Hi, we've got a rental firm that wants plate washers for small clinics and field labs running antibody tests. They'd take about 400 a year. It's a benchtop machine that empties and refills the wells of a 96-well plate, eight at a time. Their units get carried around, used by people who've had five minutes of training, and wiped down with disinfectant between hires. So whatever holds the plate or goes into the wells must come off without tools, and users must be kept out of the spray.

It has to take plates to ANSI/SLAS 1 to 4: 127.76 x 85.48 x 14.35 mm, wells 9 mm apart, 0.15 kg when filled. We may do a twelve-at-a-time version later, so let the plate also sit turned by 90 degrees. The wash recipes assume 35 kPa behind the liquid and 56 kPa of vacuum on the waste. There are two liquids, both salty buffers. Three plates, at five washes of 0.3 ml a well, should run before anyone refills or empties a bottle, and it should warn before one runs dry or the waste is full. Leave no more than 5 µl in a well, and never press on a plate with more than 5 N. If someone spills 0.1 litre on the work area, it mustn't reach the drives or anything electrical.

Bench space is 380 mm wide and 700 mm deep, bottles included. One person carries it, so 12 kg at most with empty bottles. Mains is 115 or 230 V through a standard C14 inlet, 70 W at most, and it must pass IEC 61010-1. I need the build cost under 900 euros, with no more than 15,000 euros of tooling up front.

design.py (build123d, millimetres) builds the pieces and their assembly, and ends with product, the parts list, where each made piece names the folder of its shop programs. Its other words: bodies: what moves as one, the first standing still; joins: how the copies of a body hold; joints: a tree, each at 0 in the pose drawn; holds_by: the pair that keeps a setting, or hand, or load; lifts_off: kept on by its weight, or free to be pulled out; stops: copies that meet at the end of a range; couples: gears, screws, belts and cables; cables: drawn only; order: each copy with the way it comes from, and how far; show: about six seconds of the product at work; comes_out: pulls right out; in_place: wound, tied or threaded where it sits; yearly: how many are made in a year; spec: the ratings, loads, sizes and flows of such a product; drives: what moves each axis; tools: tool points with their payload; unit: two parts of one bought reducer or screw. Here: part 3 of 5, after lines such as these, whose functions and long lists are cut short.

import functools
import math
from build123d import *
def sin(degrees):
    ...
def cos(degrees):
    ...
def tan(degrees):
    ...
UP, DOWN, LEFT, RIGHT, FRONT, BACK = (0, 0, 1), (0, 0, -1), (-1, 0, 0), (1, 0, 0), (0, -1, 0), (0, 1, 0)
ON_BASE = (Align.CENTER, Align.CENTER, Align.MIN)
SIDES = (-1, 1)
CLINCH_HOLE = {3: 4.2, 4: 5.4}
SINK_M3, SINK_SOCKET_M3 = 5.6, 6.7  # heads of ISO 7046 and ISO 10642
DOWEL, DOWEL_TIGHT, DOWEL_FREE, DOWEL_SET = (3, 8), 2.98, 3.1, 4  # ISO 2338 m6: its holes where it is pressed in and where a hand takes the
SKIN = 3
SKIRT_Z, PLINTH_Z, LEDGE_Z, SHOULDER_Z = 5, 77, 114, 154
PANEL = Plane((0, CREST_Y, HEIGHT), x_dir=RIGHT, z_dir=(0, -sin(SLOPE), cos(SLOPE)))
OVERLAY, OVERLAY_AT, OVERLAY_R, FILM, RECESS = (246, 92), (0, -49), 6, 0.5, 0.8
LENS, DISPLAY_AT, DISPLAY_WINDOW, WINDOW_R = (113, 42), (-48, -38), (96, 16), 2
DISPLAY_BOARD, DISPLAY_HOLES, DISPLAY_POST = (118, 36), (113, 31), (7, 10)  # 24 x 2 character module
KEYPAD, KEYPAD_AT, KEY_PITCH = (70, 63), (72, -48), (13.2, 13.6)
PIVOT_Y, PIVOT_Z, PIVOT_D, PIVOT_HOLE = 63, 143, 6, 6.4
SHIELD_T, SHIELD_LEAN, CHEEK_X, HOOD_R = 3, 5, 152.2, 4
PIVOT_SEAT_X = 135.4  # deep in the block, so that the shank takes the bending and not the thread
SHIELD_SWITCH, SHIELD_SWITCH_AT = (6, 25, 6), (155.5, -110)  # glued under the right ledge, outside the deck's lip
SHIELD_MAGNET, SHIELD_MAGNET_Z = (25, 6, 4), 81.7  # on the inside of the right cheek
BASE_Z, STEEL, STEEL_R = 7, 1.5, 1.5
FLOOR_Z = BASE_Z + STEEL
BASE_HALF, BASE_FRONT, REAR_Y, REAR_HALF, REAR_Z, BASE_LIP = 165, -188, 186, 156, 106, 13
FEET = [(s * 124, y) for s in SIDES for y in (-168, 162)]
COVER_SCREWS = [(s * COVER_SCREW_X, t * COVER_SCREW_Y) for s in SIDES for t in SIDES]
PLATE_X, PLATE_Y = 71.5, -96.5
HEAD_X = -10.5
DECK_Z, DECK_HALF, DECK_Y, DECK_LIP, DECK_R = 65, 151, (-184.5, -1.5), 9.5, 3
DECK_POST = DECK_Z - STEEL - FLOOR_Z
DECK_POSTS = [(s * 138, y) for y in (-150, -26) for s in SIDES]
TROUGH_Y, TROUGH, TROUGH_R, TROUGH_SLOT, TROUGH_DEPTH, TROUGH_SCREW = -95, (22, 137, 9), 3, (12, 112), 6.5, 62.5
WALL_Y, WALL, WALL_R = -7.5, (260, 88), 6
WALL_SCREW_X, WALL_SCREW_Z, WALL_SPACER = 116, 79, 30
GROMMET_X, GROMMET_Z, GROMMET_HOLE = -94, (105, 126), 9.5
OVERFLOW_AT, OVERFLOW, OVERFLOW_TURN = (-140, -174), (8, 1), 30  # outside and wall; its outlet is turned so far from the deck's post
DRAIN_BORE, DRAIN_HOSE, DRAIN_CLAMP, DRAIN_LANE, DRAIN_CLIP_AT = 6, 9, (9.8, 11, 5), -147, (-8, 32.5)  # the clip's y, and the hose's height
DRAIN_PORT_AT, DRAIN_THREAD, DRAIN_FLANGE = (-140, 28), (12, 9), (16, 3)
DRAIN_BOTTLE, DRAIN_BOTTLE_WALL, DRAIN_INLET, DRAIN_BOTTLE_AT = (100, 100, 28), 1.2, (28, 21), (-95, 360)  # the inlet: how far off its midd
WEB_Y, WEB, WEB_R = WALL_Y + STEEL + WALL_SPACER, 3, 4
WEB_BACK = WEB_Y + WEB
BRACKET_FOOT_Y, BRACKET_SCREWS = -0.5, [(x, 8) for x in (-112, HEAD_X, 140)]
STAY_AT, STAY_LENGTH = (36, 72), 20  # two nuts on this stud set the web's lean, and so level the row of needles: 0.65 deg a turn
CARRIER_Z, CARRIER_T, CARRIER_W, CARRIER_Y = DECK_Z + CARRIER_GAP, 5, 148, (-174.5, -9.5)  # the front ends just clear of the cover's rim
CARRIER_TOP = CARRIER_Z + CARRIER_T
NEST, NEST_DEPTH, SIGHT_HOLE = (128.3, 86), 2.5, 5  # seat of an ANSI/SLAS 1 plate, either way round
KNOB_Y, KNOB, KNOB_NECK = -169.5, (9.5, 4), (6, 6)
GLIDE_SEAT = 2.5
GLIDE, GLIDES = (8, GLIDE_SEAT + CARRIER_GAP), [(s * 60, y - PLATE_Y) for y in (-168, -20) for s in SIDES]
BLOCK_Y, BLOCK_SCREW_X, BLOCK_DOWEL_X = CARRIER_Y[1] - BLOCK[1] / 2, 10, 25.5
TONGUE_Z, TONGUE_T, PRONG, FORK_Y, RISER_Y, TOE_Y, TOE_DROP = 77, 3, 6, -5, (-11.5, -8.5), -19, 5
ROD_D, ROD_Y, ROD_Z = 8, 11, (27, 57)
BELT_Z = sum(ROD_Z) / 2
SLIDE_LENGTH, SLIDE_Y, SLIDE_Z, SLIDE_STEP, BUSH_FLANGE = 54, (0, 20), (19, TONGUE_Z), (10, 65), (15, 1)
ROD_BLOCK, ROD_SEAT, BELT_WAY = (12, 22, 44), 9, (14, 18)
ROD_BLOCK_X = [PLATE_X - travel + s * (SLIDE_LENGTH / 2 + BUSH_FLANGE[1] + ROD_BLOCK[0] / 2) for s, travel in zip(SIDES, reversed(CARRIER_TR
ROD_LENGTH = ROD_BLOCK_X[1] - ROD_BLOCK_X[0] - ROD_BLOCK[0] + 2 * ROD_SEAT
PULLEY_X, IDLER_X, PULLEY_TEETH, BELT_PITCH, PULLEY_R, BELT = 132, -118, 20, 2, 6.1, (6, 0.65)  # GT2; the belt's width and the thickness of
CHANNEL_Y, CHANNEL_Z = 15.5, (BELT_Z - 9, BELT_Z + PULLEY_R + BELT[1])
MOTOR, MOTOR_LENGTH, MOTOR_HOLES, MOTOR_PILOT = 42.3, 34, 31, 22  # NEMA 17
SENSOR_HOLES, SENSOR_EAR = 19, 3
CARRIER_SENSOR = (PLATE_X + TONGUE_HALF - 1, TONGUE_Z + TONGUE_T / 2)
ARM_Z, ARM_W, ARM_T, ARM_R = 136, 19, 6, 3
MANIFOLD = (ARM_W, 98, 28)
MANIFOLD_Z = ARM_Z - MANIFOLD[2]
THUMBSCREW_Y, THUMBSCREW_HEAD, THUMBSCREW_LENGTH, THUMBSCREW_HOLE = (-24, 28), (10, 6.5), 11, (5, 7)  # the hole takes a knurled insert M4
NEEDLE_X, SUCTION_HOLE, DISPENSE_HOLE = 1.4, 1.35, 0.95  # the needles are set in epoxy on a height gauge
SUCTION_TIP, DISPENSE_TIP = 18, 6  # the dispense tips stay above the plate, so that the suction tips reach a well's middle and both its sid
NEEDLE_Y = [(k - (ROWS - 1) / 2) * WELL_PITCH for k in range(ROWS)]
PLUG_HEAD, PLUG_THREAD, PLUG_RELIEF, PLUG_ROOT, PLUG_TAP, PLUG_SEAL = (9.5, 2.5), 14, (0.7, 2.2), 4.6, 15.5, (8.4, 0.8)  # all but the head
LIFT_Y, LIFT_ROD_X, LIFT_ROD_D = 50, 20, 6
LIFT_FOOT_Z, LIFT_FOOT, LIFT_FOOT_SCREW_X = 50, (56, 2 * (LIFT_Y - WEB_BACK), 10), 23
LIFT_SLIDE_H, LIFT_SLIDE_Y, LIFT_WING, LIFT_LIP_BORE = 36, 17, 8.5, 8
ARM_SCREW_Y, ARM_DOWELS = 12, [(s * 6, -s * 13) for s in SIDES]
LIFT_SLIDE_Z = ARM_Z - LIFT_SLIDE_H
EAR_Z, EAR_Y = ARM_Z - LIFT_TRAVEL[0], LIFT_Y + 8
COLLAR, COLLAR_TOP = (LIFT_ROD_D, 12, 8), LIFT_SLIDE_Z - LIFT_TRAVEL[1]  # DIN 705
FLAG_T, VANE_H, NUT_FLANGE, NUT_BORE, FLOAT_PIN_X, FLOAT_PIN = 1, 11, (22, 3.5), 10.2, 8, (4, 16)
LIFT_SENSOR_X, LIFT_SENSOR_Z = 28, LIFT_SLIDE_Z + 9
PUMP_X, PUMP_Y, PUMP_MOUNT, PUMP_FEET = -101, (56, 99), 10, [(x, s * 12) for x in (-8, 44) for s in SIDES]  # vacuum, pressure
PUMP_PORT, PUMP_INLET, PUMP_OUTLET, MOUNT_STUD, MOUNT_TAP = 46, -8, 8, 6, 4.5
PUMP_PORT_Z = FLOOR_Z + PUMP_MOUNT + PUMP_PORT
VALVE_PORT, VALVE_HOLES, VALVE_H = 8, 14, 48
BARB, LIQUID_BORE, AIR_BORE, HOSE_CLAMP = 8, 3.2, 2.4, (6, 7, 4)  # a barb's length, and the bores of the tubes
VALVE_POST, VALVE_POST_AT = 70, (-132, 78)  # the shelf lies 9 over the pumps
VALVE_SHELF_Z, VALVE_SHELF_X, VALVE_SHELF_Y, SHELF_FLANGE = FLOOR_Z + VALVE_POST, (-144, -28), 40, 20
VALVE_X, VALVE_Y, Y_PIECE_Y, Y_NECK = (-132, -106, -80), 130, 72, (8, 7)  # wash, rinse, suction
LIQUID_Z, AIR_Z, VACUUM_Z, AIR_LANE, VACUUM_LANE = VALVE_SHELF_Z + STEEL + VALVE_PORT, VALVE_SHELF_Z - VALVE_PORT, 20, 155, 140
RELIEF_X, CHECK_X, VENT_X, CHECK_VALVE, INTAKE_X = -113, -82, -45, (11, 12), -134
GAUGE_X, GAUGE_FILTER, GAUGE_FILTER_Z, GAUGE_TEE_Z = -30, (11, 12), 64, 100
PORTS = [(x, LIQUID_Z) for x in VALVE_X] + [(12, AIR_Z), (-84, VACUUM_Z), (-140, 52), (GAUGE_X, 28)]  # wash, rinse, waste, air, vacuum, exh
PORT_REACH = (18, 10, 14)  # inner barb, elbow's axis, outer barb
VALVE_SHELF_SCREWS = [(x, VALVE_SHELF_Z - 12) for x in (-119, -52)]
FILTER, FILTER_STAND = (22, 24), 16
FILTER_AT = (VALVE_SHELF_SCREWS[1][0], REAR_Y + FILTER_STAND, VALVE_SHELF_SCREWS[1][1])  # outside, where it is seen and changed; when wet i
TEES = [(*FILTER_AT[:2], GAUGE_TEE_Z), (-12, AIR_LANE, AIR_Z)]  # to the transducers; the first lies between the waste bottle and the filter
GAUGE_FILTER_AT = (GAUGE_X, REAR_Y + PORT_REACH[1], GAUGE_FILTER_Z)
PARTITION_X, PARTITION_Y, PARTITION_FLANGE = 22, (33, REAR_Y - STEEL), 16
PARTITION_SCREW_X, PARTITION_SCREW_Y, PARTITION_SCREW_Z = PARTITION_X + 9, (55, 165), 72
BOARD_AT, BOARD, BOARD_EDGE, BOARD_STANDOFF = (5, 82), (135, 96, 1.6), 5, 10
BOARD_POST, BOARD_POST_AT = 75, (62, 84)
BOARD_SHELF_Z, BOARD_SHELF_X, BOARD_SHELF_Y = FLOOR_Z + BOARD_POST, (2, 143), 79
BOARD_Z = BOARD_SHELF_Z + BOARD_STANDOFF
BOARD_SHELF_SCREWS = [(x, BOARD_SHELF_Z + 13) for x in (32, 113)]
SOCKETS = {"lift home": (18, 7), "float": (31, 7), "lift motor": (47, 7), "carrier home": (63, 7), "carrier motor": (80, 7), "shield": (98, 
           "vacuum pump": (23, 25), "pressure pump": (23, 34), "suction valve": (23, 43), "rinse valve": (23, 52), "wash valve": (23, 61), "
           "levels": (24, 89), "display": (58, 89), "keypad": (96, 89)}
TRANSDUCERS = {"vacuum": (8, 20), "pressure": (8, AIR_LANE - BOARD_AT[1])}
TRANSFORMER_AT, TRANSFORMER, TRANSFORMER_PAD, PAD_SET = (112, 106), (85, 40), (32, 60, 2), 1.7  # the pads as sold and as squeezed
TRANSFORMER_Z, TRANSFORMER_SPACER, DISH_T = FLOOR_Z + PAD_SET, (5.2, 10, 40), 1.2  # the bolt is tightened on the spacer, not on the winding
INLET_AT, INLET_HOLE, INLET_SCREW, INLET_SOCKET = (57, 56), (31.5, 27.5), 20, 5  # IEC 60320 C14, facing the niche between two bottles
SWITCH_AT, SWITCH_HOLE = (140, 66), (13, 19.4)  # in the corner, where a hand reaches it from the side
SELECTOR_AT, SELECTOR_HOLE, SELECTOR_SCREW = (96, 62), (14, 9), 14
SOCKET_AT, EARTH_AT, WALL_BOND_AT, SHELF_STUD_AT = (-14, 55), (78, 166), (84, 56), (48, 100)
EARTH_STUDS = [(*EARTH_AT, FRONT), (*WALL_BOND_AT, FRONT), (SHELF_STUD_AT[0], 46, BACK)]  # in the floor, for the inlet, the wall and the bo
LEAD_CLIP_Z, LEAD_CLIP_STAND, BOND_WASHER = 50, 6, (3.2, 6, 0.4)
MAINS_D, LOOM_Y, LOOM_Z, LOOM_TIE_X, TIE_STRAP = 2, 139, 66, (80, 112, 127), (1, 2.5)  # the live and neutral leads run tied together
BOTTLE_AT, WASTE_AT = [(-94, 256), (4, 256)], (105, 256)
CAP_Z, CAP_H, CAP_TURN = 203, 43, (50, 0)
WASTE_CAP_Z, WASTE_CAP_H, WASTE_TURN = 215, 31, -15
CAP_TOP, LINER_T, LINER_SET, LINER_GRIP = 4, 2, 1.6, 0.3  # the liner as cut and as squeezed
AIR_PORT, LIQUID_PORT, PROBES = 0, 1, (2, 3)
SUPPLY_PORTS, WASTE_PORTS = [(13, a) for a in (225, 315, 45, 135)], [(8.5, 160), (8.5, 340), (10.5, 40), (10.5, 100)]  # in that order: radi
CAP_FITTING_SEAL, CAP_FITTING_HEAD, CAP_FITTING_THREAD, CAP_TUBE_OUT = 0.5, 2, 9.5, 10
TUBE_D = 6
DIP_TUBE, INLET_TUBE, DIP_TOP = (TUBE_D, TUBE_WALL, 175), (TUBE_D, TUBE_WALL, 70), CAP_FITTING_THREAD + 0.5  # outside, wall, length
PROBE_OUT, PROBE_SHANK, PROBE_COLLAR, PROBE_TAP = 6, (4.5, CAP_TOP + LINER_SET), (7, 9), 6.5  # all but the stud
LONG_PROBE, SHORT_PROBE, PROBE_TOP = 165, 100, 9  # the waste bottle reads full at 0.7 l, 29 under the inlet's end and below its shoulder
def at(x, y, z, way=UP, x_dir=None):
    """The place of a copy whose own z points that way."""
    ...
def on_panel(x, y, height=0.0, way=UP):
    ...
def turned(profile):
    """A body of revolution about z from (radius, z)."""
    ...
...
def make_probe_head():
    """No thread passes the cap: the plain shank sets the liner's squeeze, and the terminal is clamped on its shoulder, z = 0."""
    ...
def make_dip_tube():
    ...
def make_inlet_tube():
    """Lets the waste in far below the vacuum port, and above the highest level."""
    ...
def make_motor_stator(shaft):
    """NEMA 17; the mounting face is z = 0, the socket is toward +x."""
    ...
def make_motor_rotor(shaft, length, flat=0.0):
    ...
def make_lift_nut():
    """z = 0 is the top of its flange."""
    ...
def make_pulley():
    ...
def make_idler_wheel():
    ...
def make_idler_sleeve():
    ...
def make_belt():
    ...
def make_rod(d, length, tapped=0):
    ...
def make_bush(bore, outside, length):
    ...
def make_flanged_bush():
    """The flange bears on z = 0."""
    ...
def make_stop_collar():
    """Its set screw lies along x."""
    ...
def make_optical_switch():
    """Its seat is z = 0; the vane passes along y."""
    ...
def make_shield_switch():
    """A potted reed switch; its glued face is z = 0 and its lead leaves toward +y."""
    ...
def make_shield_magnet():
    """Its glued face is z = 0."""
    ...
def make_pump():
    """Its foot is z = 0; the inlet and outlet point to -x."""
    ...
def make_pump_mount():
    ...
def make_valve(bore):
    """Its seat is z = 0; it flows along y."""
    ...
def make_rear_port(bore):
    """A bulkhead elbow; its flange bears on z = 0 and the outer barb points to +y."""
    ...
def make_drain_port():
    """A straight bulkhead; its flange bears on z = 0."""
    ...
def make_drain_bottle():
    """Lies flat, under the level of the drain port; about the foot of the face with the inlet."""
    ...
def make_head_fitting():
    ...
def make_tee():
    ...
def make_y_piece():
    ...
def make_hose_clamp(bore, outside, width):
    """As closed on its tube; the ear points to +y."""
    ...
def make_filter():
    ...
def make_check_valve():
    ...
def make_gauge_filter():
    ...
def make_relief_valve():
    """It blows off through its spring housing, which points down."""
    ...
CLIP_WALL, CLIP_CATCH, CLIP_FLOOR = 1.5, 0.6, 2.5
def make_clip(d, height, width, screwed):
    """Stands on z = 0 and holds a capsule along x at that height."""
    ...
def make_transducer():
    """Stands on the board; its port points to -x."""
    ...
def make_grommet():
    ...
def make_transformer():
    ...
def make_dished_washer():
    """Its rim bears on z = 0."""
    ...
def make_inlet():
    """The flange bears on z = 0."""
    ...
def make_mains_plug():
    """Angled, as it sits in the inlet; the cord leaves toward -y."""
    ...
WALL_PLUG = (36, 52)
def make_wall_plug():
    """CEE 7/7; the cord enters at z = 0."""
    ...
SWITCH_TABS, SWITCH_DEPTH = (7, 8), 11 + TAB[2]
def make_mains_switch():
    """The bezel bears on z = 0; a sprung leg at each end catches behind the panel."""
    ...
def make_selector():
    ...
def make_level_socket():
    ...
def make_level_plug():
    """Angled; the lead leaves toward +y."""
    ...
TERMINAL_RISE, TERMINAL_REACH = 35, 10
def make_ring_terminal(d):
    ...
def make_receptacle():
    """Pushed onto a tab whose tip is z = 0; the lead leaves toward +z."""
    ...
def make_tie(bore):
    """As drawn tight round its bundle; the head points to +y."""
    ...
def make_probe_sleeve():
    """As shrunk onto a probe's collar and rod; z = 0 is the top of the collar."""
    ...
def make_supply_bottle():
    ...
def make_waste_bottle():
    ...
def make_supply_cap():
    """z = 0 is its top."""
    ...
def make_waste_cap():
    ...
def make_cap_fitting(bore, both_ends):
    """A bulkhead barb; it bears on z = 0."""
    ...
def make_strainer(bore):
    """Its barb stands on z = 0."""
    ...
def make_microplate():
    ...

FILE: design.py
# ---------------------------------------------------------------- standard parts


def shank(d, length):
    return [(0, -length), (0.38 * d, -length), (d / 2, 0.12 * d - length), (d / 2, 0)]


def screw(profile, top, socket, depth):
    """With a hexagon socket of that size across flats; a negative size gives a cross recess."""
    with BuildPart() as part:
        add(turned(profile))
        with BuildSketch(Plane.XY.offset(top)):
            if socket > 0:
                RegularPolygon(socket / 2, 6, major_radius=False)
            else:
                Rectangle(-socket, -socket / 4)
                Rectangle(-socket / 4, -socket)
        extrude(amount=-depth, mode=Mode.SUBTRACT)
    return part.part


def make_pan_screw(d, length):  # ISO 7045
    head, height = {2.5: (5, 2.1), 3: (5.6, 2.4), 4: (8, 3.1)}[d]
    return screw([*shank(d, length), (head / 2, 0), (head / 2, 0.45 * height), (0.3 * head, height), (0, height)], height, -d, 0.6 * height)


def make_cap_screw(d, length):  # ISO 4762
    head, key = {3: (5.5, 2.5), 4: (7, 3), 5: (8.5, 4)}[d]
    return screw([*shank(d, length), *head_profile(head, 0, d, d / 10)], d, key, 0.55 * d)


def make_button_screw(d, length):  # ISO 7380
    head, key, height = 1.9 * d, {3: 2, 4: 2.5, 5: 3}[d], 0.55 * d
    return screw([*shank(d, length), (head / 2, 0), (head / 2, 0.15 * height), (0.42 * head, 0.55 * height), (0.22 * head, height), (0, height)], height, key, 0.6 * height)


def make_countersunk_screw(d, length, head, socket):  # ISO 10642, ISO 7046
    return screw([*shank(d, length)[:3], (d / 2, (d - head) / 2), (head / 2, 0), (0, 0)], 0, socket, 0.4 * d)


def make_set_screw(d, length):  # ISO 4026
    return screw([*shank(d, length), (0, 0)], 0, d / 2, 2)


def make_float_pin():  # shoulder screw, in the style of ISO 7379
    d, length = FLOAT_PIN
    return screw([*shank(3, 4), (d / 2, 0), (d / 2, length), *head_profile(6.5, length, 3, 0.3)], length + 3, 2, 2)


def make_hexagon(d, flats, length, depth=None):
    """A nut, or a spacer that is tapped so deep from each end."""
    with BuildPart() as part:
        with BuildSketch():
            RegularPolygon(flats / 2, 6, major_radius=False)
        extrude(amount=length)
        with Locations(at(0, 0, 0), at(0, 0, length, DOWN)):
            Cylinder(d / 2, depth or length, align=ON_BASE, mode=Mode.SUBTRACT)
    return part.part


def make_lock_nut():  # ISO 7040 M5
    with BuildPart() as nut:
        add(make_hexagon(5, 8, 4.7))
        add(turned([(2.5, 4.7), (3.75, 4.7), (3.75, 5.65), (3.2, 6.2), (2.5, 6.2)]))
    return nut.part


def make_insert(length):
    return turned([(2, -length), (2.5, -length), (2.5, 0), (2, 0)])


def make_clinch_nut(d):
    body, height = {3: (6.3, 1.5), 4: (7.9, 2)}[d]
    return turned([(d / 2, -0.9), (CLINCH_HOLE[d] / 2, -0.9), (CLINCH_HOLE[d] / 2, 0), (body / 2, 0), (body / 2, height), (d / 2, height)])


def make_o_ring():
    with BuildPart() as seal:
        Torus(3.5, 0.5)
    return seal.part


def make_foot():
    return turned([(0, 0), (0, -BASE_Z), (8.4, -BASE_Z), (10, 0)])


def make_dowel():
    d, length = DOWEL
    with BuildPart() as dowel:
        Cylinder(d / 2, length, align=ON_BASE)
        chamfer(dowel.edges().filter_by(GeomType.CIRCLE), 0.3)
    return dowel.part


def make_stud(length):  # self-clinching, M4
    return turned([(0, 0), (2, 0), (2, length - 0.5), (1.5, length), (0, length)])


def make_threaded_rod(length):
    return turned([*shank(3, length), (0, 0)])


# ---------------------------------------------------------------- places

CAPS = [(*xy, CAP_Z, turn, SUPPLY_PORTS) for xy, turn in zip(BOTTLE_AT, CAP_TURN)] + [(*WASTE_AT, WASTE_CAP_Z, WASTE_TURN, WASTE_PORTS)]
WASH, RINSE, WASTE = CAPS
AIR_TEE, Y_PIECE_AT = Pos(-73, 243, 228) * Rot(0, -15, 0) * Rot(135, 0, 0), (sum(VALVE_X[:2]) / 2, Y_PIECE_Y, LIQUID_Z)
BUNDLE_TIE_AT, BUNDLE_WAY, BUNDLE_D = (77.5, 220, 245.5), (-1, -3, -1), 11.5  # round the waste cap's tubes and leads
LINER_Z, TRANSFORMER_TOP = -CAP_TOP - LINER_T, TRANSFORMER_Z + TRANSFORMER[1]
INNER_BARB_Y, VALVE_BARB, Y_BARB = REAR_Y - PORT_REACH[0] + BARB, 12.5, 5.5
HOSE_CLAMPS = [*[(x, y) for y in (INNER_BARB_Y - 2.5, VALVE_Y + VALVE_BARB + 2.5, VALVE_Y - VALVE_BARB - 2.5) for x in VALVE_X],
               *[(Y_PIECE_AT[0] + s * 5, Y_PIECE_Y + Y_BARB + 2.5) for s in SIDES], (Y_PIECE_AT[0], Y_PIECE_Y - Y_NECK[1] - Y_BARB - 2.5)]
DECK_CORNERS = [(-DECK_HALF, DECK_Y[0], RIGHT), (DECK_HALF, DECK_Y[0], BACK), (DECK_HALF, DECK_Y[1], LEFT), (-DECK_HALF, DECK_Y[1], FRONT)]
CORD_X = INLET_AT[0] - INLET_SOCKET
WALL_PLUG_AT = (CORD_X, 340, WALL_PLUG[0] / 2)
OVERFLOW_PLACE = Pos(*OVERFLOW_AT, DECK_Z) * Rot(0, 0, -OVERFLOW_TURN)
OUTLET = OVERFLOW_PLACE * at(*OVERFLOW_END, tuple(OVERFLOW_WAY), LEFT)
DRAIN_BARB_Y = (REAR_Y - DRAIN_THREAD[1] - 1.5, REAR_Y + DRAIN_FLANGE[1] + 1.5)  # where the hoses end, inside and outside
WALL_TERMINAL = at(WALL_SCREW_X, WEB_BACK + BOND_WASHER[2], WALL_SCREW_Z, BACK, LEFT)
EARTH_SEATS = [*[at(x, y, FLOOR_Z, UP, way) for x, y, way in EARTH_STUDS], at(*SHELF_STUD_AT, BOARD_SHELF_Z, DOWN, FRONT)]
INLET_TAB_Y, SWITCH_TAB_Y, SELECTOR_TAB_Y = REAR_Y - 30, REAR_Y - SWITCH_DEPTH, REAR_Y - STEEL - 15
MAINS_TABS = [*[(CORD_X, INLET_TAB_Y, INLET_AT[1] + 7 * k) for k in (1, 0, -1)], *[(SWITCH_AT[0] + x, SWITCH_TAB_Y, SWITCH_AT[1] + z) for x, z in grid(*SWITCH_TABS)]]
BOARD_TOP = BOARD_Z + BOARD[2]
LIFT_FOOT_TOP, NUT_Z = LIFT_FOOT_Z + LIFT_FOOT[2], LIFT_SLIDE_Z - FLAG_T
PLATE_Z = CARRIER_TOP - NEST_DEPTH

GALLERY_ENDS = [(HEAD_X + x, PLATE_Y + s * MANIFOLD[1] / 2, MANIFOLD_Z + z, s) for s in SIDES for x, z, _ in GALLERIES]
HEAD_PORTS = [(HEAD_X - ARM_W / 2, PLATE_Y + y, MANIFOLD_Z + z) for _, z, y in GALLERIES]
DISPLAY_SCREWS = [(DISPLAY_AT[0] + x, DISPLAY_AT[1] + y) for x, y in grid(*DISPLAY_HOLES)]


def on_cap(cap, port, height=0.0):
    x, y, z, turn, ports = cap
    radius, angle = ports[port]
    return x + radius * cos(angle + turn), y + radius * sin(angle + turn), z + height


def cheek_place(side):
    return Location(Plane((side * CHEEK_X, PIVOT_Y, PIVOT_Z), x_dir=BACK, z_dir=(cos(SHIELD_LEAN), 0, side * sin(SHIELD_LEAN))))


def outward(side):
    return RIGHT if side > 0 else LEFT


if __name__ == "__main__":
    pan_m3x5, pan_m3x6, pan_m3x8, pan_m4x8, pan_m4x10, pan_m25 = (make_pan_screw(*size) for size in ((3, 5), (3, 6), (3, 8), (4, 8), (4, 10), (2.5, 8)))
    cap_m3x6, cap_m3x8, cap_m3x14, cap_m3x35, cap_m4x10 = (make_cap_screw(*size) for size in ((3, 6), (3, 8), (3, 14), (3, 35), (4, 10)))
    button_m3x8, button_m4x10, button_m4x12 = (make_button_screw(*size) for size in ((3, 8), (4, 10), (4, 12)))
    sunk_m3x8, sunk_m3x12, dowel = make_countersunk_screw(3, 8, SINK_M3, -3), make_countersunk_screw(3, 12, SINK_SOCKET_M3, 2), make_dowel()
    nut_m3, nut_m4, nut_m5, nut_m6, clinch_m3, clinch_m4 = make_hexagon(3, 5.5, 2.4), make_hexagon(4, 7, 3.2), make_lock_nut(), make_hexagon(6, 10, 3), make_clinch_nut(3), make_clinch_nut(4)
    cover_block, pivot_block, display_post, insert, head_insert = make_cover_block(), make_pivot_block(), make_display_post(), make_insert(8), make_insert(6)
    cheek, pivot, pivot_washer, foot = make_shield_cheek(), make_shield_pivot(), ring(6.4, 12, 1.6), make_foot()
    deck_post, wall_spacer, standoff, grommet = make_hexagon(3, 5.5, DECK_POST, 10), make_hexagon(3, 5.5, WALL_SPACER, 10), ring(3, CLINCH_HOLE[3], BOARD_STANDOFF), make_grommet()
    rod_block, carrier_rod, carrier_bush, rod_set_screw = make_rod_block(), make_rod(ROD_D, ROD_LENGTH), make_flanged_bush(), make_set_screw(4, 5)
    lift_rod, lift_bush, float_pin = make_rod(LIFT_ROD_D, EAR_Z - LIFT_FOOT_Z, 3), make_bush(LIFT_BUSH[0], LIFT_BUSH[1] - BOND_GAP, LIFT_BUSH[2]), make_float_pin()
    collar, collar_screw = make_stop_collar(), make_set_screw(4, 4)
    switch, glide, thumbscrew, plug, seal, fitting = make_optical_switch(), make_glide(), make_thumbscrew(), make_gallery_plug(), make_o_ring(), make_head_fitting()
    suction_needle, dispense_needle, drive_pin = make_suction_needle(), make_dispense_needle(), make_drive_pin()
    pump, mount, valve, tee, transducer = make_pump(), make_pump_mount(), make_valve(LIQUID_BORE), make_tee(), make_transducer()
    liquid_port, air_port, port_nut = make_rear_port(LIQUID_BORE), make_rear_port(AIR_BORE), make_hexagon(8, 13, 4)
    supply_bottle, supply_cap, supply_liner, dip_tube, strainer = make_supply_bottle(), make_supply_cap(), make_supply_liner(), make_dip_tube(), make_strainer(LIQUID_BORE)
    liquid_fitting, air_fitting = make_cap_fitting(LIQUID_BORE, True), make_cap_fitting(AIR_BORE, False)
    earth_stud, earth_terminal, earth_washer = make_stud(12), make_ring_terminal(4), ring(4.3, 8, 0.5)
    corner_seal, hose_clamp, valve_clip, transformer_pad = make_corner_seal(), make_hose_clamp(*HOSE_CLAMP), make_clip(CHECK_VALVE[0], VALVE_PORT, 9, False), ring(*TRANSFORMER_PAD)
    probe_head, long_probe, short_probe, terminal = make_probe_head(), make_threaded_rod(LONG_PROBE), make_threaded_rod(SHORT_PROBE), make_ring_terminal(3)
    drain_clamp, bond_washer, receptacle, loom_tie, probe_sleeve = make_hose_clamp(*DRAIN_CLAMP), ring(*BOND_WASHER), make_receptacle(), make_tie(2.4 * MAINS_D), make_probe_sleeve()
    carrier_motor = at(PULLEY_X, WEB_BACK, BELT_Z, FRONT, UP)
    inside_rear, inlet = REAR_Y - STEEL, at(INLET_AT[0], REAR_Y, INLET_AT[1], BACK, LEFT)

    assembly = Compound(children=[
        at(0, 0, BASE_Z) * make_base_pan(),  # Base pan-1
        *[at(x, y, BASE_Z) * foot for x, y in FEET],  # Foot
        at(0, 0, 0) * make_cover(),  # Cover-1
        *[at(x, y, FLOOR_Z, UP, outward(x)) * cover_block for x, y in COVER_SCREWS],  # Cover block
        *[at(x, y, FLOOR_Z, DOWN) * insert for x, y in COVER_SCREWS],  # Cover insert
        *[at(x, y, BASE_Z, DOWN) * pan_m4x10 for x, y in COVER_SCREWS],  # Cover screw
        *[at(s * PIVOT_SEAT_X, PIVOT_Y, PIVOT_Z, UP, outward(s)) * pivot_block for s in SIDES],  # Pivot block
        on_panel(*OVERLAY_AT, -RECESS) * make_overlay(),  # Overlay-1
        on_panel(*DISPLAY_AT, -RECESS) * make_display_lens(),  # Display lens-1
        on_panel(*KEYPAD_AT, -RECESS) * make_keypad(),  # Keypad-1
        *[on_panel(x, y, -SKIN, DOWN) * display_post for x, y in DISPLAY_SCREWS],  # Display post
        on_panel(*DISPLAY_AT, -SKIN - DISPLAY_POST[1]) * make_display(),  # Display-1
        *[on_panel(x, y, -SKIN - DISPLAY_POST[1] - 1.6, DOWN) * pan_m25 for x, y in DISPLAY_SCREWS],  # Display screw
        at(0, PIVOT_Y, PIVOT_Z) * make_shield_hood(),  # Shield hood-1
        *[cheek_place(s) * cheek for s in SIDES],  # Shield cheek
        at(*SHIELD_SWITCH_AT, PLINTH_Z - SKIN) * make_shield_switch(),  # Shield switch-1
        cheek_place(1) * Pos(SHIELD_SWITCH_AT[1] - PIVOT_Y, (SHIELD_MAGNET_Z - PIVOT_Z) / cos(SHIELD_LEAN), -SHIELD_T / 2) * make_shield_magnet(),  # Shield magnet-1
        *[at(s * PIVOT_SEAT_X, PIVOT_Y, PIVOT_Z, outward(s)) * pivot for s in SIDES],  # Shield pivot
        *[at(s * (inside_cheek(6) - 1.7), PIVOT_Y, PIVOT_Z, outward(s)) * pivot_washer for s in SIDES],  # Pivot washer
        *[at(x, y, FLOOR_Z) * deck_post for x, y in DECK_POSTS],  # Deck post
        *[at(x, y, BASE_Z, DOWN) * pan_m3x8 for x, y in DECK_POSTS],  # Post screw
        at(0, 0, DECK_Z) * make_deck(),  # Deck-1
        *[at(x, y, DECK_Z, UP, way) * corner_seal for x, y, way in DECK_CORNERS],  # Corner seal
        OVERFLOW_PLACE * make_overflow_pipe(),  # Overflow pipe-1
        *[place * drain_clamp for place in (OUTLET * Pos(0, 0, -DRAIN_CLAMP[2]), at(DRAIN_PORT_AT[0], DRAIN_BARB_Y[0] - 3, DRAIN_PORT_AT[1], FRONT))],  # Drain clamp
        at(DRAIN_LANE, DRAIN_CLIP_AT[0], FLOOR_Z, UP, BACK) * make_clip(DRAIN_HOSE, DRAIN_CLIP_AT[1] - FLOOR_Z, 12, False),  # Drain clip-1
        at(DRAIN_PORT_AT[0], REAR_Y, DRAIN_PORT_AT[1], BACK, LEFT) * make_drain_port(),  # Drain port-1
        at(DRAIN_PORT_AT[0], inside_rear, DRAIN_PORT_AT[1], FRONT) * make_hexagon(DRAIN_THREAD[0], 17, 4),  # Drain nut-1
        at(*DRAIN_BOTTLE_AT, 0, UP, FRONT) * make_drain_bottle(),  # Drain bottle-1
        at(HEAD_X, TROUGH_Y, DECK_Z - STEEL) * make_trough(),  # Trough-1
        *[at(x, y, DECK_Z) * sunk_m3x8 for x, y in DECK_HOLES],  # Deck screw
        at(0, WALL_Y + STEEL, DECK_Z, FRONT) * make_wall(),  # Wall-1
        at(0, WALL_Y + STEEL, DECK_Z) * make_wall_seal(),  # Wall seal-1
        *[at(GROMMET_X, WALL_Y, z, BACK) * grommet for z in GROMMET_Z],  # Grommet
        *[at(s * WALL_SCREW_X, WEB_Y, WALL_SCREW_Z, FRONT) * wall_spacer for s in SIDES],  # Wall spacer
        *[at(s * WALL_SCREW_X, WALL_Y, WALL_SCREW_Z, FRONT) * button_m3x8 for s in SIDES],  # Wall screw
        *[at(s * WALL_SCREW_X, WEB_BACK + lift, WALL_SCREW_Z, BACK) * cap_m3x8 for s, lift in zip(SIDES, (0, 1.2))],  # Spacer screw
        at(WALL_SCREW_X, WEB_BACK, WALL_SCREW_Z, BACK) * bond_washer,  # Wall earth washer-1
        WALL_TERMINAL * terminal,  # Wall earth terminal-1
        at(WALL_BOND_AT[0], WEB_BACK, LEAD_CLIP_Z, BACK, UP) * make_clip(MAINS_D, LEAD_CLIP_STAND, 10, False),  # Lead clip-1
        at(0, 0, 0) * make_drive_bracket(),  # Drive bracket-1
        at(HEAD_X, 0, 0) * make_guard(),  # Guard-1
        *[at(x, WEB_Y - STEEL, z, FRONT) * pan_m3x5 for x, z in GUARD_SCREWS],  # Guard screw
        *[at(x, y, FLOOR_Z + WEB) * clinch_m4 for x, y in BRACKET_SCREWS],  # Bracket nut
        *[at(x, y, BASE_Z, DOWN) * pan_m4x8 for x, y in BRACKET_SCREWS],  # Bracket screw
        at(STAY_AT[0], WEB_Y, STAY_AT[1], BACK) * make_stud(STAY_LENGTH),  # Stay stud-1
        *[at(STAY_AT[0], PARTITION_Y[0] + t, STAY_AT[1], way) * nut_m4 for t, way in ((0, FRONT), (STEEL, BACK))],  # Stay nut
        at(0, 0, 0) * make_partition(),  # Partition-1
        *[at(x, y, FLOOR_Z + STEEL) * clinch_m3 for x, y in PARTITION_SCREWS],  # Partition nut
        at(PARTITION_SCREW_X, inside_rear - STEEL, PARTITION_SCREW_Z, FRONT) * clinch_m3,  # Partition nut-3
        *[at(x, y, BASE_Z, DOWN) * pan_m3x6 for x, y in PARTITION_SCREWS],  # Partition screw
        at(PARTITION_SCREW_X, REAR_Y + BOND_WASHER[2], PARTITION_SCREW_Z, BACK) * pan_m3x6,  # Partition screw-3
        *[at(x, ROD_Y, BELT_Z, way, outward(-s)) * rod_block for x, s, way in zip(ROD_BLOCK_X, SIDES, (UP, DOWN))],  # Rod block
        *[at(x, WEB_BACK, z, BACK) * cap_m4x10 for x, z in ROD_BLOCK_SCREWS],  # Rod block screw
        *[at(ROD_BLOCK_X[0] + ROD_BLOCK[0] / 2 - ROD_SEAT, ROD_Y, z, RIGHT) * carrier_rod for z in ROD_Z],  # Carrier rod
        *[at(x, ROD_Y - ROD_D / 2 - 5, z, FRONT) * rod_set_screw for x in ROD_BLOCK_X for z in ROD_Z],  # Rod set screw
        carrier_motor * make_motor_stator(5),  # Carrier stator-1
        carrier_motor * make_motor_rotor(5, 24, 0.5),  # Carrier rotor-1
        *[at(x, WEB_Y, z, FRONT) * cap_m3x6 for x, z in CARRIER_MOTOR_SCREWS],  # Carrier motor screw
        at(PULLEY_X, ROD_Y, BELT_Z, FRONT, UP) * make_pulley(),  # Pulley-1
        at(PULLEY_X, ROD_Y + 8, BELT_Z + 7) * make_set_screw(3, 5),  # Pulley set screw-1
        at(IDLER_X, ROD_Y, BELT_Z, FRONT) * make_idler_wheel(),  # Idler wheel-1
        at(IDLER_X, ROD_Y, BELT_Z, FRONT) * make_idler_sleeve(),  # Idler sleeve-1
        at(IDLER_X, WEB_Y, BELT_Z, FRONT) * ring(5.2, 10, WEB_Y - ROD_Y - 5),  # Idler spacer-1
        at(IDLER_X, ROD_Y - 5, BELT_Z, FRONT) * make_cap_screw(5, 30),  # Idler screw-1
        at(IDLER_X, WEB_BACK, BELT_Z, BACK) * ring(5.3, 10, 1),  # Idler washer-1
        at(IDLER_X, WEB_BACK + 1, BELT_Z, BACK) * nut_m5,  # Idler nut-1
        at((PULLEY_X + IDLER_X) / 2, ROD_Y, BELT_Z, FRONT) * make_belt(),  # Belt-1
        at(PLATE_X, ROD_Y, BELT_Z) * make_carrier_slide(),  # Carrier slide-1
        *[at(PLATE_X + s * SLIDE_LENGTH / 2, ROD_Y, z, outward(-s)) * carrier_bush for s in SIDES for z in ROD_Z],  # Carrier bush
        at(PLATE_X, ROD_Y, CHANNEL_Z[1]) * make_belt_clamp(),  # Belt clamp-1
        at(PLATE_X, 0, TONGUE_Z) * make_drive_tongue(),  # Drive tongue-1
        *[at(PLATE_X + x, y, TONGUE_Z - TONGUE_DOWEL_SET) * dowel for x, y in TONGUE_DOWELS],  # Tongue dowel
        *[at(PLATE_X + x, y, TONGUE_Z - TOE_DROP + DOWEL[1], DOWN) * drive_pin for x, y in DRIVE_PINS],  # Drive pin
        *[at(PLATE_X + x, y, TONGUE_Z + TONGUE_T) * cap_m3x35 for x, y in CLAMP_SCREWS],  # Clamp screw
        at(PLATE_X, PLATE_Y, CARRIER_TOP) * make_carrier(),  # Carrier-1
        at(PLATE_X, BLOCK_Y, CARRIER_TOP) * make_carrier_block(),  # Carrier block-1
        *[at(PLATE_X + x, y, CARRIER_TOP - DOWEL_SET) * dowel for x, y in BLOCK_DOWELS],  # Block dowel
        *[at(PLATE_X + x, y, CARRIER_Z, DOWN) * sunk_m3x12 for x, y in BLOCK_SCREWS],  # Block screw
        at(PLATE_X, KNOB_Y, CARRIER_TOP) * make_carrier_knob(),  # Carrier knob-1
        *[at(PLATE_X + x, PLATE_Y + y, CARRIER_Z + GLIDE_SEAT, DOWN) * glide for x, y in GLIDES],  # Glide
        at(PLATE_X, PLATE_Y, PLATE_Z) * make_microplate(),  # Microplate-1
        at(CARRIER_SENSOR[0], WEB_Y, CARRIER_SENSOR[1], FRONT, UP) * switch,  # Optical switch-1
        at(HEAD_X + LIFT_SENSOR_X, WEB_BACK, LIFT_SENSOR_Z, BACK) * switch,  # Optical switch-2
        at(HEAD_X, LIFT_Y + LIFT_SLIDE_Y, LIFT_SENSOR_Z, BACK) * switch,  # Optical switch-3
        *[at(x, WEB_Y - SENSOR_EAR, z, FRONT) * pan_m3x6 for x, z in CARRIER_SENSOR_SCREWS],  # Home switch screw
        *[at(x, WEB_BACK + SENSOR_EAR, z, BACK) * pan_m3x6 for x, z in LIFT_SENSOR_SCREWS],  # Home switch screw
        *[at(HEAD_X + s * SENSOR_HOLES / 2, LIFT_Y + LIFT_SLIDE_Y + SENSOR_EAR, LIFT_SENSOR_Z, BACK) * pan_m3x8 for s in SIDES],  # Float switch screw
        at(HEAD_X, LIFT_Y, LIFT_FOOT_TOP) * make_lift_foot(),  # Lift foot-1
        *[at(x, WEB_Y, z, FRONT) * button_m4x10 for x, z in LIFT_FOOT_SCREWS],  # Lift foot screw
        at(HEAD_X, LIFT_Y, LIFT_FOOT_Z, UP, BACK) * make_motor_stator(8),  # Lift stator-1
        at(HEAD_X, LIFT_Y, LIFT_FOOT_Z) * make_motor_rotor(8, 70),  # Lift rotor-1
        at(HEAD_X, LIFT_Y, NUT_Z) * make_lift_nut(),  # Lift nut-1
        *[at(HEAD_X + x, LIFT_Y + y, LIFT_FOOT_TOP) * cap_m3x14 for x, y in grid(MOTOR_HOLES, MOTOR_HOLES)],  # Lift motor screw
        *[at(x, y, LIFT_FOOT_Z) * lift_rod for x, y in LIFT_RODS],  # Lift rod
        *[at(x, y, EAR_Z + WEB) * cap_m3x8 for x, y in LIFT_RODS],  # Lift rod screw
        *[at(x, y, COLLAR_TOP - COLLAR[2], UP, outward(s)) * collar for (x, y), s in zip(LIFT_RODS, SIDES)],  # Stop collar
        *[at(x + s * (LIFT_ROD_D / 2 + 4), y, COLLAR_TOP - COLLAR[2] / 2, outward(s)) * collar_screw for (x, y), s in zip(LIFT_RODS, SIDES)],  # Collar screw
        at(HEAD_X, LIFT_Y, NUT_Z) * make_lift_flag(),  # Lift flag-1
        *[at(HEAD_X + s * FLOAT_PIN_X, LIFT_Y, LIFT_SLIDE_Z) * float_pin for s in SIDES],  # Float pin
        at(HEAD_X, LIFT_Y, ARM_Z) * make_lift_slide(),  # Lift slide-1
        *[at(x, y, ARM_Z, DOWN) * lift_bush for x, y in LIFT_RODS],  # Lift bush
        at(HEAD_X, LIFT_Y, ARM_Z + ARM_T) * make_arm(),  # Arm-1
        *[at(HEAD_X + x, LIFT_Y + y, ARM_Z - DOWEL_SET) * dowel for x, y in ARM_DOWELS + MANIFOLD_DOWELS],  # Arm dowel
        *[at(HEAD_X, LIFT_Y + s * ARM_SCREW_Y, ARM_Z + ARM_T) * button_m4x12 for s in SIDES],  # Arm screw
        at(HEAD_X, PLATE_Y, MANIFOLD_Z) * make_manifold(),  # Manifold-1
        *[at(HEAD_X, PLATE_Y + y, ARM_Z) * head_insert for y in THUMBSCREW_Y],  # Manifold insert
        *[at(HEAD_X, PLATE_Y + y, ARM_Z + ARM_T) * thumbscrew for y in THUMBSCREW_Y],  # Thumbscrew
        *[at(x, y, z, (0, s, 0), UP) * plug for x, y, z, s in GALLERY_ENDS],  # Gallery plug
        *[at(x, y - s * PLUG_SEAL[1] / 2, z, BACK) * seal for x, y, z, s in GALLERY_ENDS],  # Plug seal
        *[at(HEAD_X + NEEDLE_X, PLATE_Y + y, MANIFOLD_Z - SUCTION_TIP) * suction_needle for y in NEEDLE_Y],  # Suction needle
        *[at(HEAD_X - NEEDLE_X, PLATE_Y + y, MANIFOLD_Z - DISPENSE_TIP) * dispense_needle for y in NEEDLE_Y],  # Dispense needle
        *[at(*place, LEFT) * fitting for place in HEAD_PORTS],  # Head fitting
        *[at(PUMP_X, y, FLOOR_Z + PUMP_MOUNT) * pump for y in PUMP_Y],  # Pump
        *[at(x, y, FLOOR_Z) * mount for x, y in PUMP_SCREWS],  # Pump mount
        *[at(x, y, BASE_Z, DOWN) * pan_m3x5 for x, y in PUMP_SCREWS],  # Pump screw
        at(0, 0, VALVE_SHELF_Z) * make_valve_shelf(),  # Valve shelf-1
        *[at(x, VALVE_Y, VALVE_SHELF_Z + STEEL) * valve for x in VALVE_X],  # Liquid valve
        at(VENT_X, AIR_LANE, VALVE_SHELF_Z, DOWN, BACK) * make_valve(AIR_BORE),  # Vent valve-1
        *[at(x, y, VALVE_SHELF_Z, DOWN) * pan_m3x6 for x, y in VALVE_SCREWS],  # Valve screw
        *[at(x, y, VALVE_SHELF_Z + STEEL) * pan_m3x6 for x, y in VENT_SCREWS],  # Valve screw
        at(0, 0, BOARD_SHELF_Z) * make_board_shelf(),  # Board shelf-1
        at(*BOARD_POST_AT, FLOOR_Z) * make_hexagon(3, 5.5, BOARD_POST, 10),  # Board post-1
        at(*VALVE_POST_AT, FLOOR_Z) * make_hexagon(3, 5.5, VALVE_POST, 10),  # Valve post-1
        *[at(x, y, BASE_Z, DOWN) * pan_m3x6 for x, y in (BOARD_POST_AT, VALVE_POST_AT)],  # Support screw
        *[at(*place, z + STEEL) * pan_m3x6 for place, z in ((BOARD_POST_AT, BOARD_SHELF_Z), (VALVE_POST_AT, VALVE_SHELF_Z))],  # Support screw
        *[at(x, inside_rear - STEEL, z, FRONT) * clinch_m3 for x, z in VALVE_SHELF_SCREWS + BOARD_SHELF_SCREWS],  # Shelf nut
        *[at(x, REAR_Y + under, z, BACK) * pan_m3x8 for (x, z), under in zip(VALVE_SHELF_SCREWS + BOARD_SHELF_SCREWS, (0, CLIP_FLOOR, *[STEEL + BOND_WASHER[2]] * 2))],  # Shelf screw
        at(0, REAR_Y, 0) * make_drip_hood(),  # Drip hood-1
        *[at(x, REAR_Y + STEEL, z, BACK) * bond_washer for x, z in BOARD_SHELF_SCREWS],  # Bond washer
        at(PARTITION_SCREW_X, REAR_Y, PARTITION_SCREW_Z, BACK) * bond_washer,  # Bond washer-3
        *[at(x, REAR_Y, z, BACK, LEFT) * liquid_port for x, z in PORTS[:3]],  # Liquid port
        *[at(x, REAR_Y, z, BACK, turn) * air_port for (x, z), turn in zip(PORTS[3:], (LEFT, UP, RIGHT, LEFT))],  # Air port
        *[at(x, inside_rear, z, FRONT) * port_nut for x, z in PORTS],  # Port nut
        at(*Y_PIECE_AT) * make_y_piece(),  # Y piece-1
        at(Y_PIECE_AT[0], Y_PIECE_Y - 5 - Y_NECK[1] / 2, VALVE_SHELF_Z + STEEL, UP, BACK) * make_clip(Y_NECK[0], VALVE_PORT, Y_NECK[1] - 1, False),  # Y clip-1
        *[at(x, y, LIQUID_Z, FRONT) * hose_clamp for x, y in HOSE_CLAMPS],  # Hose clamp
        *[at(*place, way, run_way) * tee for place, way, run_way in zip(TEES, (RIGHT, UP), (UP, RIGHT))],  # Tee
        AIR_TEE * tee,  # Tee-3
        at(*BUNDLE_TIE_AT, BUNDLE_WAY, (3, -1, 0)) * make_tie(BUNDLE_D),  # Bundle tie-1
        at(*FILTER_AT, BACK, UP) * make_filter(),  # Aerosol filter-1
        at(FILTER_AT[0], REAR_Y, FILTER_AT[2], BACK, UP) * make_clip(FILTER[0], FILTER_STAND, 12, True),  # Filter clip-1

        at(*GAUGE_FILTER_AT, BACK, UP) * make_gauge_filter(),  # Gauge filter-1
        at(GAUGE_X, REAR_Y, GAUGE_FILTER_Z, BACK, UP) * make_clip(GAUGE_FILTER[0], PORT_REACH[1], 9, False),  # Gauge clip-1
        at(INTAKE_X, PUMP_Y[1] + PUMP_INLET, PUMP_PORT_Z, RIGHT) * make_strainer(AIR_BORE),  # Intake filter-1
        at(RELIEF_X, AIR_LANE, AIR_Z) * make_relief_valve(),  # Relief valve-1
        at(CHECK_X, AIR_LANE, AIR_Z) * make_check_valve(),  # Check valve-1
        *[at(x, AIR_LANE, VALVE_SHELF_Z, DOWN) * valve_clip for x in (RELIEF_X, CHECK_X)],  # Valve clip
        *[at(x, y, BOARD_SHELF_Z) * standoff for x, y in BOARD_SCREWS],  # Board standoff
        at(*BOARD_AT, BOARD_Z) * make_main_board(),  # Main board-1
        *[at(x, y, BOARD_TOP) * pan_m3x6 for x, y in BOARD_SCREWS],  # Board screw
        *[at(BOARD_AT[0] + x, BOARD_AT[1] + y, BOARD_TOP) * transducer for x, y in TRANSDUCERS.values()],  # Pressure transducer
        at(*TRANSFORMER_AT, TRANSFORMER_Z) * make_transformer(),  # Transformer-1
        *[at(*TRANSFORMER_AT, z, way) * transformer_pad for z, way in ((FLOOR_Z, UP), (TRANSFORMER_TOP + PAD_SET, DOWN))],  # Transformer pad
        at(*TRANSFORMER_AT, FLOOR_Z) * ring(*TRANSFORMER_SPACER),  # Transformer spacer-1
        at(*TRANSFORMER_AT, TRANSFORMER_TOP + PAD_SET) * make_dished_washer(),  # Dished washer-1
        at(*TRANSFORMER_AT, BASE_Z, DOWN) * make_button_screw(5, 50),  # Transformer screw-1
        at(*TRANSFORMER_AT, FLOOR_Z + TRANSFORMER_SPACER[2] + DISH_T) * nut_m5,  # Transformer nut-1
        inlet * make_inlet(),  # Mains inlet-1
        inlet * make_mains_plug(),  # Mains plug-1
        at(*WALL_PLUG_AT, BACK) * make_wall_plug(),  # Wall plug-1
        at(SWITCH_AT[0], REAR_Y, SWITCH_AT[1], BACK, LEFT) * make_mains_switch(),  # Mains switch-1
        *[at(INLET_AT[0], inside_rear, INLET_AT[1] + s * INLET_SCREW, FRONT) * clinch_m3 for s in SIDES],  # Inlet nut
        *[at(INLET_AT[0], REAR_Y + 3, INLET_AT[1] + s * INLET_SCREW, BACK) * pan_m3x8 for s in SIDES],  # Inlet screw
        at(SELECTOR_AT[0], inside_rear, SELECTOR_AT[1], BACK) * make_selector(),  # Voltage selector-1
        *[at(SELECTOR_AT[0] + s * SELECTOR_SCREW, REAR_Y, SELECTOR_AT[1], BACK) * pan_m3x5 for s in SIDES],  # Selector screw
        *[at(*tip, FRONT) * receptacle for tip in MAINS_TABS],  # Receptacle
        *[at(x, LOOM_Y, LOOM_Z, RIGHT) * loom_tie for x in LOOM_TIE_X],  # Loom tie
        *[seat * Pos(0, 0, -STEEL) * earth_stud for seat in EARTH_SEATS],  # Earth stud
        *[seat * earth_terminal for seat in EARTH_SEATS],  # Earth terminal
        *[seat * Pos(0, 0, 0.8) * earth_washer for seat in EARTH_SEATS],  # Earth washer
        *[seat * Pos(0, 0, 1.3) * nut_m4 for seat in EARTH_SEATS],  # Earth nut
        at(SOCKET_AT[0], REAR_Y, SOCKET_AT[1], BACK, LEFT) * make_level_socket(),  # Level socket-1
        at(SOCKET_AT[0], inside_rear, SOCKET_AT[1], FRONT) * make_hexagon(12, 18, 6),  # Socket nut-1
        at(SOCKET_AT[0], REAR_Y, SOCKET_AT[1], BACK, LEFT) * make_level_plug(),  # Level plug-1
        *[at(x, y, 0) * supply_bottle for x, y in BOTTLE_AT],  # Supply bottle
        *[at(*cap[:3]) * Rot(0, 0, cap[3]) * supply_cap for cap in (WASH, RINSE)],  # Supply cap
        at(*WASTE_AT, 0) * make_waste_bottle(),  # Waste bottle-1
        at(*WASTE[:3]) * Rot(0, 0, WASTE_TURN) * make_waste_cap(),  # Waste cap-1
        *[at(x, y, z + LINER_Z) * Rot(0, 0, turn) * supply_liner for x, y, z, turn, _ in (WASH, RINSE)],  # Supply liner
        at(*WASTE_AT, WASTE_CAP_Z + LINER_Z) * Rot(0, 0, WASTE_TURN) * make_waste_liner(),  # Waste liner-1
        *[at(*on_cap(cap, AIR_PORT)) * air_fitting for cap in CAPS],  # Air fitting
        *[at(*on_cap(cap, LIQUID_PORT)) * liquid_fitting for cap in CAPS],  # Liquid fitting
        *[at(*on_cap(cap, a, -CAP_TOP - LINER_SET), DOWN) * nut_m6 for cap in CAPS for a in (AIR_PORT, LIQUID_PORT)],  # Fitting nut
        *[at(*on_cap(cap, LIQUID_PORT, -DIP_TOP), DOWN) * dip_tube for cap in (WASH, RINSE)],  # Dip tube
        *[at(*on_cap(cap, LIQUID_PORT, -DIP_TOP - DIP_TUBE[2])) * strainer for cap in (WASH, RINSE)],  # Strainer
        at(*on_cap(WASTE, LIQUID_PORT, -DIP_TOP), DOWN) * make_inlet_tube(),  # Inlet tube-1
        *[at(*on_cap(cap, a), DOWN) * probe_head for cap in CAPS for a in PROBES],  # Probe head
        *[at(*on_cap(cap, a, -PROBE_TOP)) * long_probe for cap in (WASH, RINSE) for a in PROBES],  # Long probe
        *[at(*on_cap(WASTE, a, -PROBE_TOP)) * short_probe for a in PROBES],  # Short probe
        *[at(*on_cap(WASTE, a, -PROBE_SHANK[1])) * probe_sleeve for a in PROBES],  # Probe sleeve
        *[at(*on_cap(cap, a), UP, BACK) * terminal for cap in CAPS for a in PROBES],  # Probe terminal
        *[at(*on_cap(cap, a, 0.8)) * nut_m3 for cap in CAPS for a in PROBES],  # Terminal nut
    ])


# ---------------------------------------------------------------- tubes and wiring


def run(*corners, d, finish):
    """A tube or lead on the frame: straight between its corners, with bends of a little over three diameters."""
    points = [Vector(c) for c in corners]
    ways = [(b - a).normalized() for a, b in zip(points, points[1:])]
    through = [(points[0], ways[0])]
    for corner, before, after in zip(points[1:], ways, ways[1:]):
        reach = 3.2 * d * tan(before.get_angle(after) / 2)
        through += [(corner - before * reach, before), (corner + after * reach, after)]
    through.append((points[-1], ways[-1]))
    through = [b for a, b in zip([None] + through, through) if not a or (b[0] - a[0]).length > 0.5]
    return {"d": d, "finish": finish, "through": [["frame", list(p), list(w)] for p, w in through]}


def hang(*points, d, finish):
    """A tube or lead that hangs free through these points; its first and its last stretch are straight."""
    spots = [Vector(p) for p in points]
    steps = [b - a for a, b in zip(spots, spots[1:])]
    ways = [steps[0]] * 2 + [a * (b.length / a.length) + b * (a.length / b.length) for a, b in zip(steps[1:], steps[2:-1])] + [steps[-1]] * 2
    return {"d": d, "finish": finish, "through": [["frame", list(p), list(w.normalized())] for p, w in zip(spots, ways)]}


def twin(*corners):
    """A red and a black lead side by side."""
    return [run(*[(x + s * 0.9, y + s * 0.9, z) for x, y, z in corners], d=1.4, finish=colour) for s, colour in zip(SIDES, ("red plastic", "black plastic"))]


def extended(cable, *points):
    return {**cable, "through": cable["through"] + [[body, list(p), list(w)] for body, p, w in points]}


def to_socket(name, height):
    """The last two corners of a lead that comes down into a socket of the main board."""
    x, y = BOARD_AT[0] + SOCKETS[name][0], BOARD_AT[1] + SOCKETS[name][1]
    return (x, y, height), (x, y, BOARD_TOP)


def under_panel(x, y, depth):
    return tuple(PANEL.from_local_coords((x, y, -depth)))


def rear_barb(k):
    return PORTS[k][0], REAR_Y + PORT_REACH[1], PORTS[k][1] + PORT_REACH[2] - BARB + 1


def terminal_end(place, d, beyond=0):
    """The mouth of a ring terminal's barrel, or a point so far beyond it."""
    reach = TERMINAL_REACH + beyond
    return tuple((place * Pos(d + 3 + reach * cos(TERMINAL_RISE), 0, 1.6 + reach * sin(TERMINAL_RISE))).position)


LIQUID, AIR, LEAD_WIRE, MOTOR_WIRE = dict(d=TUBE_D, finish="#c9cccf plastic"), dict(d=4, finish="#d8d8e0 plastic"), dict(d=2.5, finish="grey plastic"), dict(d=3.5, finish="black plastic")
OUTSIDE_TUBE, LEVEL_WIRE, EARTH_WIRE = dict(d=TUBE_D, finish="#77747a plastic"), dict(d=2, finish="dark grey plastic"), dict(d=MAINS_D, finish="green plastic")
VALVE_TOP, PUMP_BARB_X, PUMP_TERMINAL_Z = VALVE_SHELF_Z + STEEL + VALVE_H, PUMP_X - 15.5, FLOOR_Z + PUMP_MOUNT + 42
TRANSDUCER_PORTS = [(BOARD_AT[0] + x - 6, BOARD_AT[1] + y, BOARD_TOP + 5.5) for x, y in TRANSDUCERS.values()]

liquid_tubes = [
    *[run((x, INNER_BARB_Y, LIQUID_Z), (x, VALVE_Y + VALVE_BARB, LIQUID_Z), **LIQUID) for x in VALVE_X],
    *[run((x, VALVE_Y - VALVE_BARB, LIQUID_Z), (x, 108, LIQUID_Z), (Y_PIECE_AT[0] + s * 5, 87, LIQUID_Z), (Y_PIECE_AT[0] + s * 5, Y_PIECE_Y + Y_BARB, LIQUID_Z), **LIQUID)
      for x, s in zip(VALVE_X, SIDES)],
    extended(run((Y_PIECE_AT[0], Y_PIECE_Y - Y_NECK[1] - Y_BARB, LIQUID_Z), (Y_PIECE_AT[0], 48, LIQUID_Z), (GROMMET_X, 8, GROMMET_Z[0]), (GROMMET_X, WALL_Y - 3, GROMMET_Z[0]), **LIQUID),
             ("frame", (-102, -54, 108), (0, -1, 0.07)), ("head", (-66, -94.5, 112.5), (1, -0.1, 0.05)), ("head", (HEAD_PORTS[1][0] - 4.5, *HEAD_PORTS[1][1:]), RIGHT)),
    extended(run((VALVE_X[2], VALVE_Y - VALVE_BARB, LIQUID_Z), (VALVE_X[2], 102, LIQUID_Z), (GROMMET_X, 15, GROMMET_Z[1]), (GROMMET_X, WALL_Y - 3, GROMMET_Z[1]), **LIQUID),
             ("frame", (-105, -58, 125), (0, -1, 0)), ("head", (-70, -94, 123), RIGHT), ("head", (HEAD_PORTS[0][0] - 4.5, *HEAD_PORTS[0][1:]), RIGHT)),
]


def from_pump(k, barb_y, x, *corners):
    """A tube that leaves a pump's barb toward -x and turns there."""
    return run((PUMP_BARB_X, PUMP_Y[k] + barb_y, PUMP_PORT_Z), (x, PUMP_Y[k] + barb_y, PUMP_PORT_Z), *corners, **AIR)


def in_air_lane(x0, x1):
    return run((x0, AIR_LANE, AIR_Z), (x1, AIR_LANE, AIR_Z), **AIR)


AIR_TEE_X, OUTER_BARB_Y, FILTER_BARB, GAUGE_BARB = TEES[1][0], REAR_Y + PORT_REACH[1], FILTER[1] / 2 + 0.5, GAUGE_FILTER[1] / 2 + 0.5
(AIR_PORT_X, _), (VACUUM_PORT_X, _), (EXHAUST_X, EXHAUST_Z), (_, GAUGE_Z) = PORTS[3:]
air_tubes = [
    # Vacuum: waste bottle, tee and aerosol filter outside, rear port, pump, exhaust port
    run((*FILTER_AT[:2], GAUGE_TEE_Z - 3.5), (*FILTER_AT[:2], FILTER_AT[2] + FILTER_BARB), **AIR),
    run((*FILTER_AT[:2], FILTER_AT[2] - FILTER_BARB), (*FILTER_AT[:2], VACUUM_Z + 22), (FILTER_AT[0], OUTER_BARB_Y, VACUUM_Z),
        (VACUUM_PORT_X + PORT_REACH[2] - BARB + 1, OUTER_BARB_Y, VACUUM_Z), **AIR),
    from_pump(0, PUMP_INLET, -147, (-147, PUMP_Y[0] + PUMP_INLET, VACUUM_Z), (-147, VACUUM_LANE, VACUUM_Z), (VACUUM_PORT_X, VACUUM_LANE, VACUUM_Z), (VACUUM_PORT_X, INNER_BARB_Y, VACUUM_Z)),
    from_pump(0, PUMP_OUTLET, EXHAUST_X, (EXHAUST_X, 85, EXHAUST_Z), (EXHAUST_X, INNER_BARB_Y, EXHAUST_Z)),
    # Gauge, a dead end that draws no liquid: tee, gauge filter, rear port, transducer
    run((FILTER_AT[0] + 3.5, FILTER_AT[1], GAUGE_TEE_Z), (GAUGE_X, FILTER_AT[1] - 1, GAUGE_TEE_Z),
        (GAUGE_X, OUTER_BARB_Y, GAUGE_FILTER_Z + 17), (GAUGE_X, OUTER_BARB_Y, GAUGE_FILTER_Z + GAUGE_BARB), **AIR),
    run((GAUGE_X, OUTER_BARB_Y, GAUGE_FILTER_Z - GAUGE_BARB), rear_barb(6), **AIR),
    run((GAUGE_X, INNER_BARB_Y, GAUGE_Z), (GAUGE_X, 134, GAUGE_Z), (-15, *TRANSDUCER_PORTS[0][1:]), TRANSDUCER_PORTS[0], **AIR),
    # Pressure: intake filter, pump, relief valve, check valve, vent valve, tee to the transducer, rear port
    from_pump(1, PUMP_INLET, INTAKE_X + 0.5),
    from_pump(1, PUMP_OUTLET, -141, (-141, AIR_LANE, AIR_Z), (RELIEF_X - 6.5, AIR_LANE, AIR_Z)),
    in_air_lane(RELIEF_X + 6.5, CHECK_X - 6.5), in_air_lane(CHECK_X + 6.5, VENT_X - VALVE_BARB), in_air_lane(VENT_X + VALVE_BARB, AIR_TEE_X - 3.5),
    run((AIR_TEE_X + 3.5, AIR_LANE, AIR_Z), (AIR_PORT_X, AIR_LANE, AIR_Z), (AIR_PORT_X, INNER_BARB_Y, AIR_Z), **AIR),
    run((AIR_TEE_X, AIR_LANE, AIR_Z + 3.5), (AIR_TEE_X, *TRANSDUCER_PORTS[1][1:]), TRANSDUCER_PORTS[1], **AIR),
]
DRAIN = dict(d=DRAIN_HOSE, finish="#c9cccf plastic")
drain_hoses = [  # 6 x 9, with a fall of 1 in 40
    run(*[tuple((OUTLET * Pos(0, 0, reach)).position) for reach in (-10, 16)], (DRAIN_LANE, -48, DRAIN_CLIP_AT[1] + 1), (DRAIN_LANE, 12, DRAIN_CLIP_AT[1] - 0.5),
        (DRAIN_PORT_AT[0], 40, DRAIN_CLIP_AT[1] - 1), (DRAIN_PORT_AT[0], 160, DRAIN_PORT_AT[1]), (DRAIN_PORT_AT[0], DRAIN_BARB_Y[0], DRAIN_PORT_AT[1]), **DRAIN),
    run(*[(DRAIN_PORT_AT[0], y, DRAIN_PORT_AT[1]) for y in (DRAIN_BARB_Y[1], 206)], (DRAIN_LANE, 236, DRAIN_PORT_AT[1] - 2),
        *[(x, DRAIN_BOTTLE_AT[1] - DRAIN_INLET[0], DRAIN_INLET[1]) for x in (DRAIN_LANE, DRAIN_BOTTLE_AT[0] - 1.5)], **DRAIN),
]
LEVEL_PLUG_END, LEAD_PITCH = (SOCKET_AT[0], REAR_Y + 14, SOCKET_AT[1] + 18), 2.2


def off_cap(cap, port):
    return on_cap(cap, port, CAP_FITTING_HEAD + 0.5), on_cap(cap, port, CAP_TUBE_OUT)
